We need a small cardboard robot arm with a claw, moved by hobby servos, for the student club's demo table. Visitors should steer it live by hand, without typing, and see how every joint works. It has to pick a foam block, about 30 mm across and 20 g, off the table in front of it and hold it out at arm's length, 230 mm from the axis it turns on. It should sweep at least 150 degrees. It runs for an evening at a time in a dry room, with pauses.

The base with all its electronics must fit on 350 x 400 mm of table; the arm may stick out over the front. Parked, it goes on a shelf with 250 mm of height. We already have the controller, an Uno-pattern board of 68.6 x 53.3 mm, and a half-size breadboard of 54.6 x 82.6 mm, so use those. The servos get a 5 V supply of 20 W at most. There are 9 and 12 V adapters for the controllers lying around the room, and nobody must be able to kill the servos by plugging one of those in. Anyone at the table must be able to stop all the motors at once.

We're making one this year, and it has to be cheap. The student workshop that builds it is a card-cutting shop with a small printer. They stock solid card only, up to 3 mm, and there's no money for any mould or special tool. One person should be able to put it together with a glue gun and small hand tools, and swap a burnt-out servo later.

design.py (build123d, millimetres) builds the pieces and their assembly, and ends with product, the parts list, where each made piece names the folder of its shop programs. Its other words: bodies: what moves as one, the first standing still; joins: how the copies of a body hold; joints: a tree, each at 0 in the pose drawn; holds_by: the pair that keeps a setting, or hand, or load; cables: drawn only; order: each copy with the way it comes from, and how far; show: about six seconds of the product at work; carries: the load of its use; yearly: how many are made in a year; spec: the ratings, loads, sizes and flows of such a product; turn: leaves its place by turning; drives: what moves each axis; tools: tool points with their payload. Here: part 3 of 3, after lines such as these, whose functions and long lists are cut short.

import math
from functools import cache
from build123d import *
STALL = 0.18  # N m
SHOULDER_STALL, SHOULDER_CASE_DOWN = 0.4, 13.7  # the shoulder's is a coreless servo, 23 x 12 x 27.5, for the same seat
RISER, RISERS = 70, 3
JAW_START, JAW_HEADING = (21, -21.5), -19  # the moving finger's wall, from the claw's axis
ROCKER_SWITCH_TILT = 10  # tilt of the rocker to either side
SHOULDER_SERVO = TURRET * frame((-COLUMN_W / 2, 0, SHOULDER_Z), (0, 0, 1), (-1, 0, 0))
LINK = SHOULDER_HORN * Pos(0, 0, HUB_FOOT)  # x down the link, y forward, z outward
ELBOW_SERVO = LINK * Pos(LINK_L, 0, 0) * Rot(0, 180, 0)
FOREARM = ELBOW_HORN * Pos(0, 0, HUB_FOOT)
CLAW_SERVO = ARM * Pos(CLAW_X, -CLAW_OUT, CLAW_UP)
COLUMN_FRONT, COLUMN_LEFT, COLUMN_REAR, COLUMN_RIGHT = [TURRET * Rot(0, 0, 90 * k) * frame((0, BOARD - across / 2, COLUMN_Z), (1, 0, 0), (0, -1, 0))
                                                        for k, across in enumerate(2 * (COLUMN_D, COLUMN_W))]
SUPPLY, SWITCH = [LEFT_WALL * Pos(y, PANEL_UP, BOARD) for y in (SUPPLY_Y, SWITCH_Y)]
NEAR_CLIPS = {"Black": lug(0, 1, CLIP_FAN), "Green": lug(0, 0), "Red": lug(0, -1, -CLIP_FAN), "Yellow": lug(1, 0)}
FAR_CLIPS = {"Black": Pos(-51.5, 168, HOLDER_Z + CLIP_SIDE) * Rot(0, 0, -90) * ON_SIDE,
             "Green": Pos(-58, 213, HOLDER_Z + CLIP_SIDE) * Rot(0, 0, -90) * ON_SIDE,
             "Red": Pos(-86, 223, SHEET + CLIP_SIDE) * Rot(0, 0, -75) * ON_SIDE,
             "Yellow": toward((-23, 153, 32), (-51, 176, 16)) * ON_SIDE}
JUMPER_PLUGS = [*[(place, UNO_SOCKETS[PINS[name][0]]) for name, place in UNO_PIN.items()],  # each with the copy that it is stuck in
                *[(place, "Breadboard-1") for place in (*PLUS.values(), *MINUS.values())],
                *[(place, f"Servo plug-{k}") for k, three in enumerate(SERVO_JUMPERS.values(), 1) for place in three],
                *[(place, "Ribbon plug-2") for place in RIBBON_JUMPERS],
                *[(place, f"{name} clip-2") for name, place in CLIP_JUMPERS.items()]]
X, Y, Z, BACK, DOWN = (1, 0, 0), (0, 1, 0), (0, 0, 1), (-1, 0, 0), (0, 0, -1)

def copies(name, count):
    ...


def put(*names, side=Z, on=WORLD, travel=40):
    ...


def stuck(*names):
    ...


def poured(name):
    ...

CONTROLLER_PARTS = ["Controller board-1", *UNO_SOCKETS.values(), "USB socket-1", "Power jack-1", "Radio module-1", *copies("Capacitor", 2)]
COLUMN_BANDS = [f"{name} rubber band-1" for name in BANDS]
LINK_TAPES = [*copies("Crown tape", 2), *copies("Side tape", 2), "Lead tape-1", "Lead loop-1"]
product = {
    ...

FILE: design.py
    "order": [  # each servo is driven to its middle on the bench before it goes in
        {"put": ["Under sheet-1"]}, put("Control card-1"), put("Base sheet-1"),
        {"group": "supply", "steps": [
            {"put": ["Box supply side-1"]}, put("Supply socket-1", "Supply contacts-1", on=SUPPLY), put("Supply nut-1", side=DOWN, on=SUPPLY),
            put("Switch housing-1", "Switch rocker-1", on=SWITCH), put("Fuse-1", side=DOWN, on=SUPPLY)]},
        put("@supply"), put("Box side-1"), put("Box front-1"), poured("Box glue bead-1"), *map(poured, copies("Corner glue bead", 2)),
        put("Box lid-1"), *map(poured, copies("Lid glue bead", 2)), put("Blue servo case-1", "Blue servo output-1"),
        put("Pad-1"), *map(put, copies("Riser", RISERS)), put("Glide tape-1"), put("Pad tape-1", "Pad tape-2"),
        {"group": "turntable", "steps": [{"put": ["Thrust plate-1"]}, put("Disc-1")]},
        put("@turntable"), poured("Horn glue-1"), put("Round horn-1"),
        {"group": "column", "steps": [
            {"put": ["Column right-1"]}, put("Shoulder seat-1", side=DOWN, on=SHOULDER_SERVO),
            put("Shoulder servo case-1", "Shoulder servo output-1", on=SHOULDER_SERVO), poured("Servo glue bead-1"),
            put("Column wall-1", on=COLUMN_FRONT), put("Column rear-1", on=COLUMN_REAR), put("Column wall-2", on=COLUMN_LEFT),
            put("Column tape-1", on=SHOULDER_SERVO), *stuck(*COLUMN_BANDS)]},
        put("Horn screw-1"), put("@column"), poured("Column glue bead-1"),
        {"group": "arm", "steps": [
            {"put": ["Upper link-1"]}, put("Link doubler-1", side=DOWN, on=LINK), put("Round horn-2", on=LINK),
            put("Black servo case-1", "Black servo output-1", on=ELBOW_SERVO), poured("Servo glue bead-2"), *stuck(*LINK_TAPES),
            {"group": "claw", "steps": [
                {"put": ["Forearm-1"]}, put("Round horn-3", on=FOREARM), *stuck("Elbow tape-1"),
                {"group": "claw mount", "steps": [
                    {"put": ["Blue servo case-2", "Blue servo output-2"]}, put("Claw shelf-1", on=CLAW_SERVO), put("Claw shelf-2", side=DOWN, on=CLAW_SERVO)]},
                put("@claw mount", side=DOWN, on=FOREARM), poured("Servo glue bead-3"), put("Claw cheek-1", side=DOWN, on=FOREARM),
                put("Fixed finger-1", on=FOREARM), *stuck("Grip band-1"),
                {"group": "finger", "steps": [{"put": ["Finger rib-1"]}, put("Moving finger-1", on=CLAW_SERVO * Rot(0, 0, JAW_HEADING), side=(0.5, 0.866, 0)), put("Claw horn-1", on=CLAW_SERVO), poured("Finger glue-1"), put("Finger cap-1", on=CLAW_SERVO)]},
                put("@finger", on=CLAW_SERVO), put("Horn screw-4", on=CLAW_SERVO)]},
            put("@claw", on=FOREARM), put("Horn screw-3", on=FOREARM)]},
        put("@arm", on=LINK, travel=60), put("Horn screw-2", on=LINK),
        put("Holder-1"), put(*CONTROLLER_PARTS), put(*copies("Board screw", 2)), put("Breadboard-1"), put("Rail capacitor-1"), put("Rim tape-1", "Side rim tape-1", "Rear tape-1"),
        put(*copies("Tape loop", 3)), put("Joystick board-1", "Joystick gimbal-1", "Joystick thumb-1"), put("Joystick tape-1"), put("Ribbon plug-1", side=X, travel=10),
        *[put(f"Potentiometer body-{k}", f"Potentiometer shaft-{k}") for k in (1, 2)],
        *[put(name, side=X, travel=10) for name in copies("Lug socket", 2)],
        *[put(f"{name} clip-1", f"{name} boot-1", side=X, on=place, travel=15) for name, place in NEAR_CLIPS.items()], *stuck("Clip wrap-1"),
        *[put(f"{name} clip-2", f"{name} boot-2") for name in FAR_CLIPS],
        *[put(name) for name in (*copies("Servo plug", 4), "Ribbon plug-2")],
        *[put(f"Jumper plug-{k}", side=X, on=place, travel=8) for k, (place, _) in enumerate(JUMPER_PLUGS, 1)],
        *stuck(*copies("Plug wrap", 4), *copies("Lead wrap", 2), "Ribbon wrap-1"),
        put(*copies("Long wire tape", 2), *copies("Wire tape", 3)),
    ],
    "show": [
        {"move": {"switch": 2 * ROCKER_SWITCH_TILT}, "seconds": 0.2},
        {"move": {"shoulder": 30, "elbow": -5, "claw": -25, "base": -35, "joystick.tilt": 15, "claw knob": -80}, "seconds": 0.9},
        {"move": {"shoulder": 20, "elbow": -40, "elbow knob": -80, "joystick.tilt": 0}, "seconds": 0.7},
        {"move": {"claw": 12, "claw knob": 40}, "seconds": 0.5},
        {"move": {"shoulder": 80, "elbow": 10, "elbow knob": 25, "joystick.lean": 15}, "seconds": 1},
        {"move": {"base": 60, "joystick.lean": 0, "joystick.tilt": -15}, "seconds": 1.1},
        {"move": {"shoulder": 20, "elbow": -40, "elbow knob": -80, "joystick.tilt": 0}, "seconds": 0.9},
        {"move": {"claw": -25, "claw knob": -80}, "seconds": 0.5},
        {"move": {"base": 0, "shoulder": 0, "elbow": 0, "claw": 0, "elbow knob": 0, "claw knob": 0}, "seconds": 0.9},
    ],
    "carries": [{"on": ["Fixed finger-1", "Moving finger-1"], "newtons": 0.2}],
    "spec": {"grams": 350, "volts": 5, "watts": 20,
             "loads": [{"joint": joint, "newton_metres": SHOULDER_STALL if joint == "shoulder" else STALL} for joint in ("base", "shoulder", "elbow", "claw")]},
}
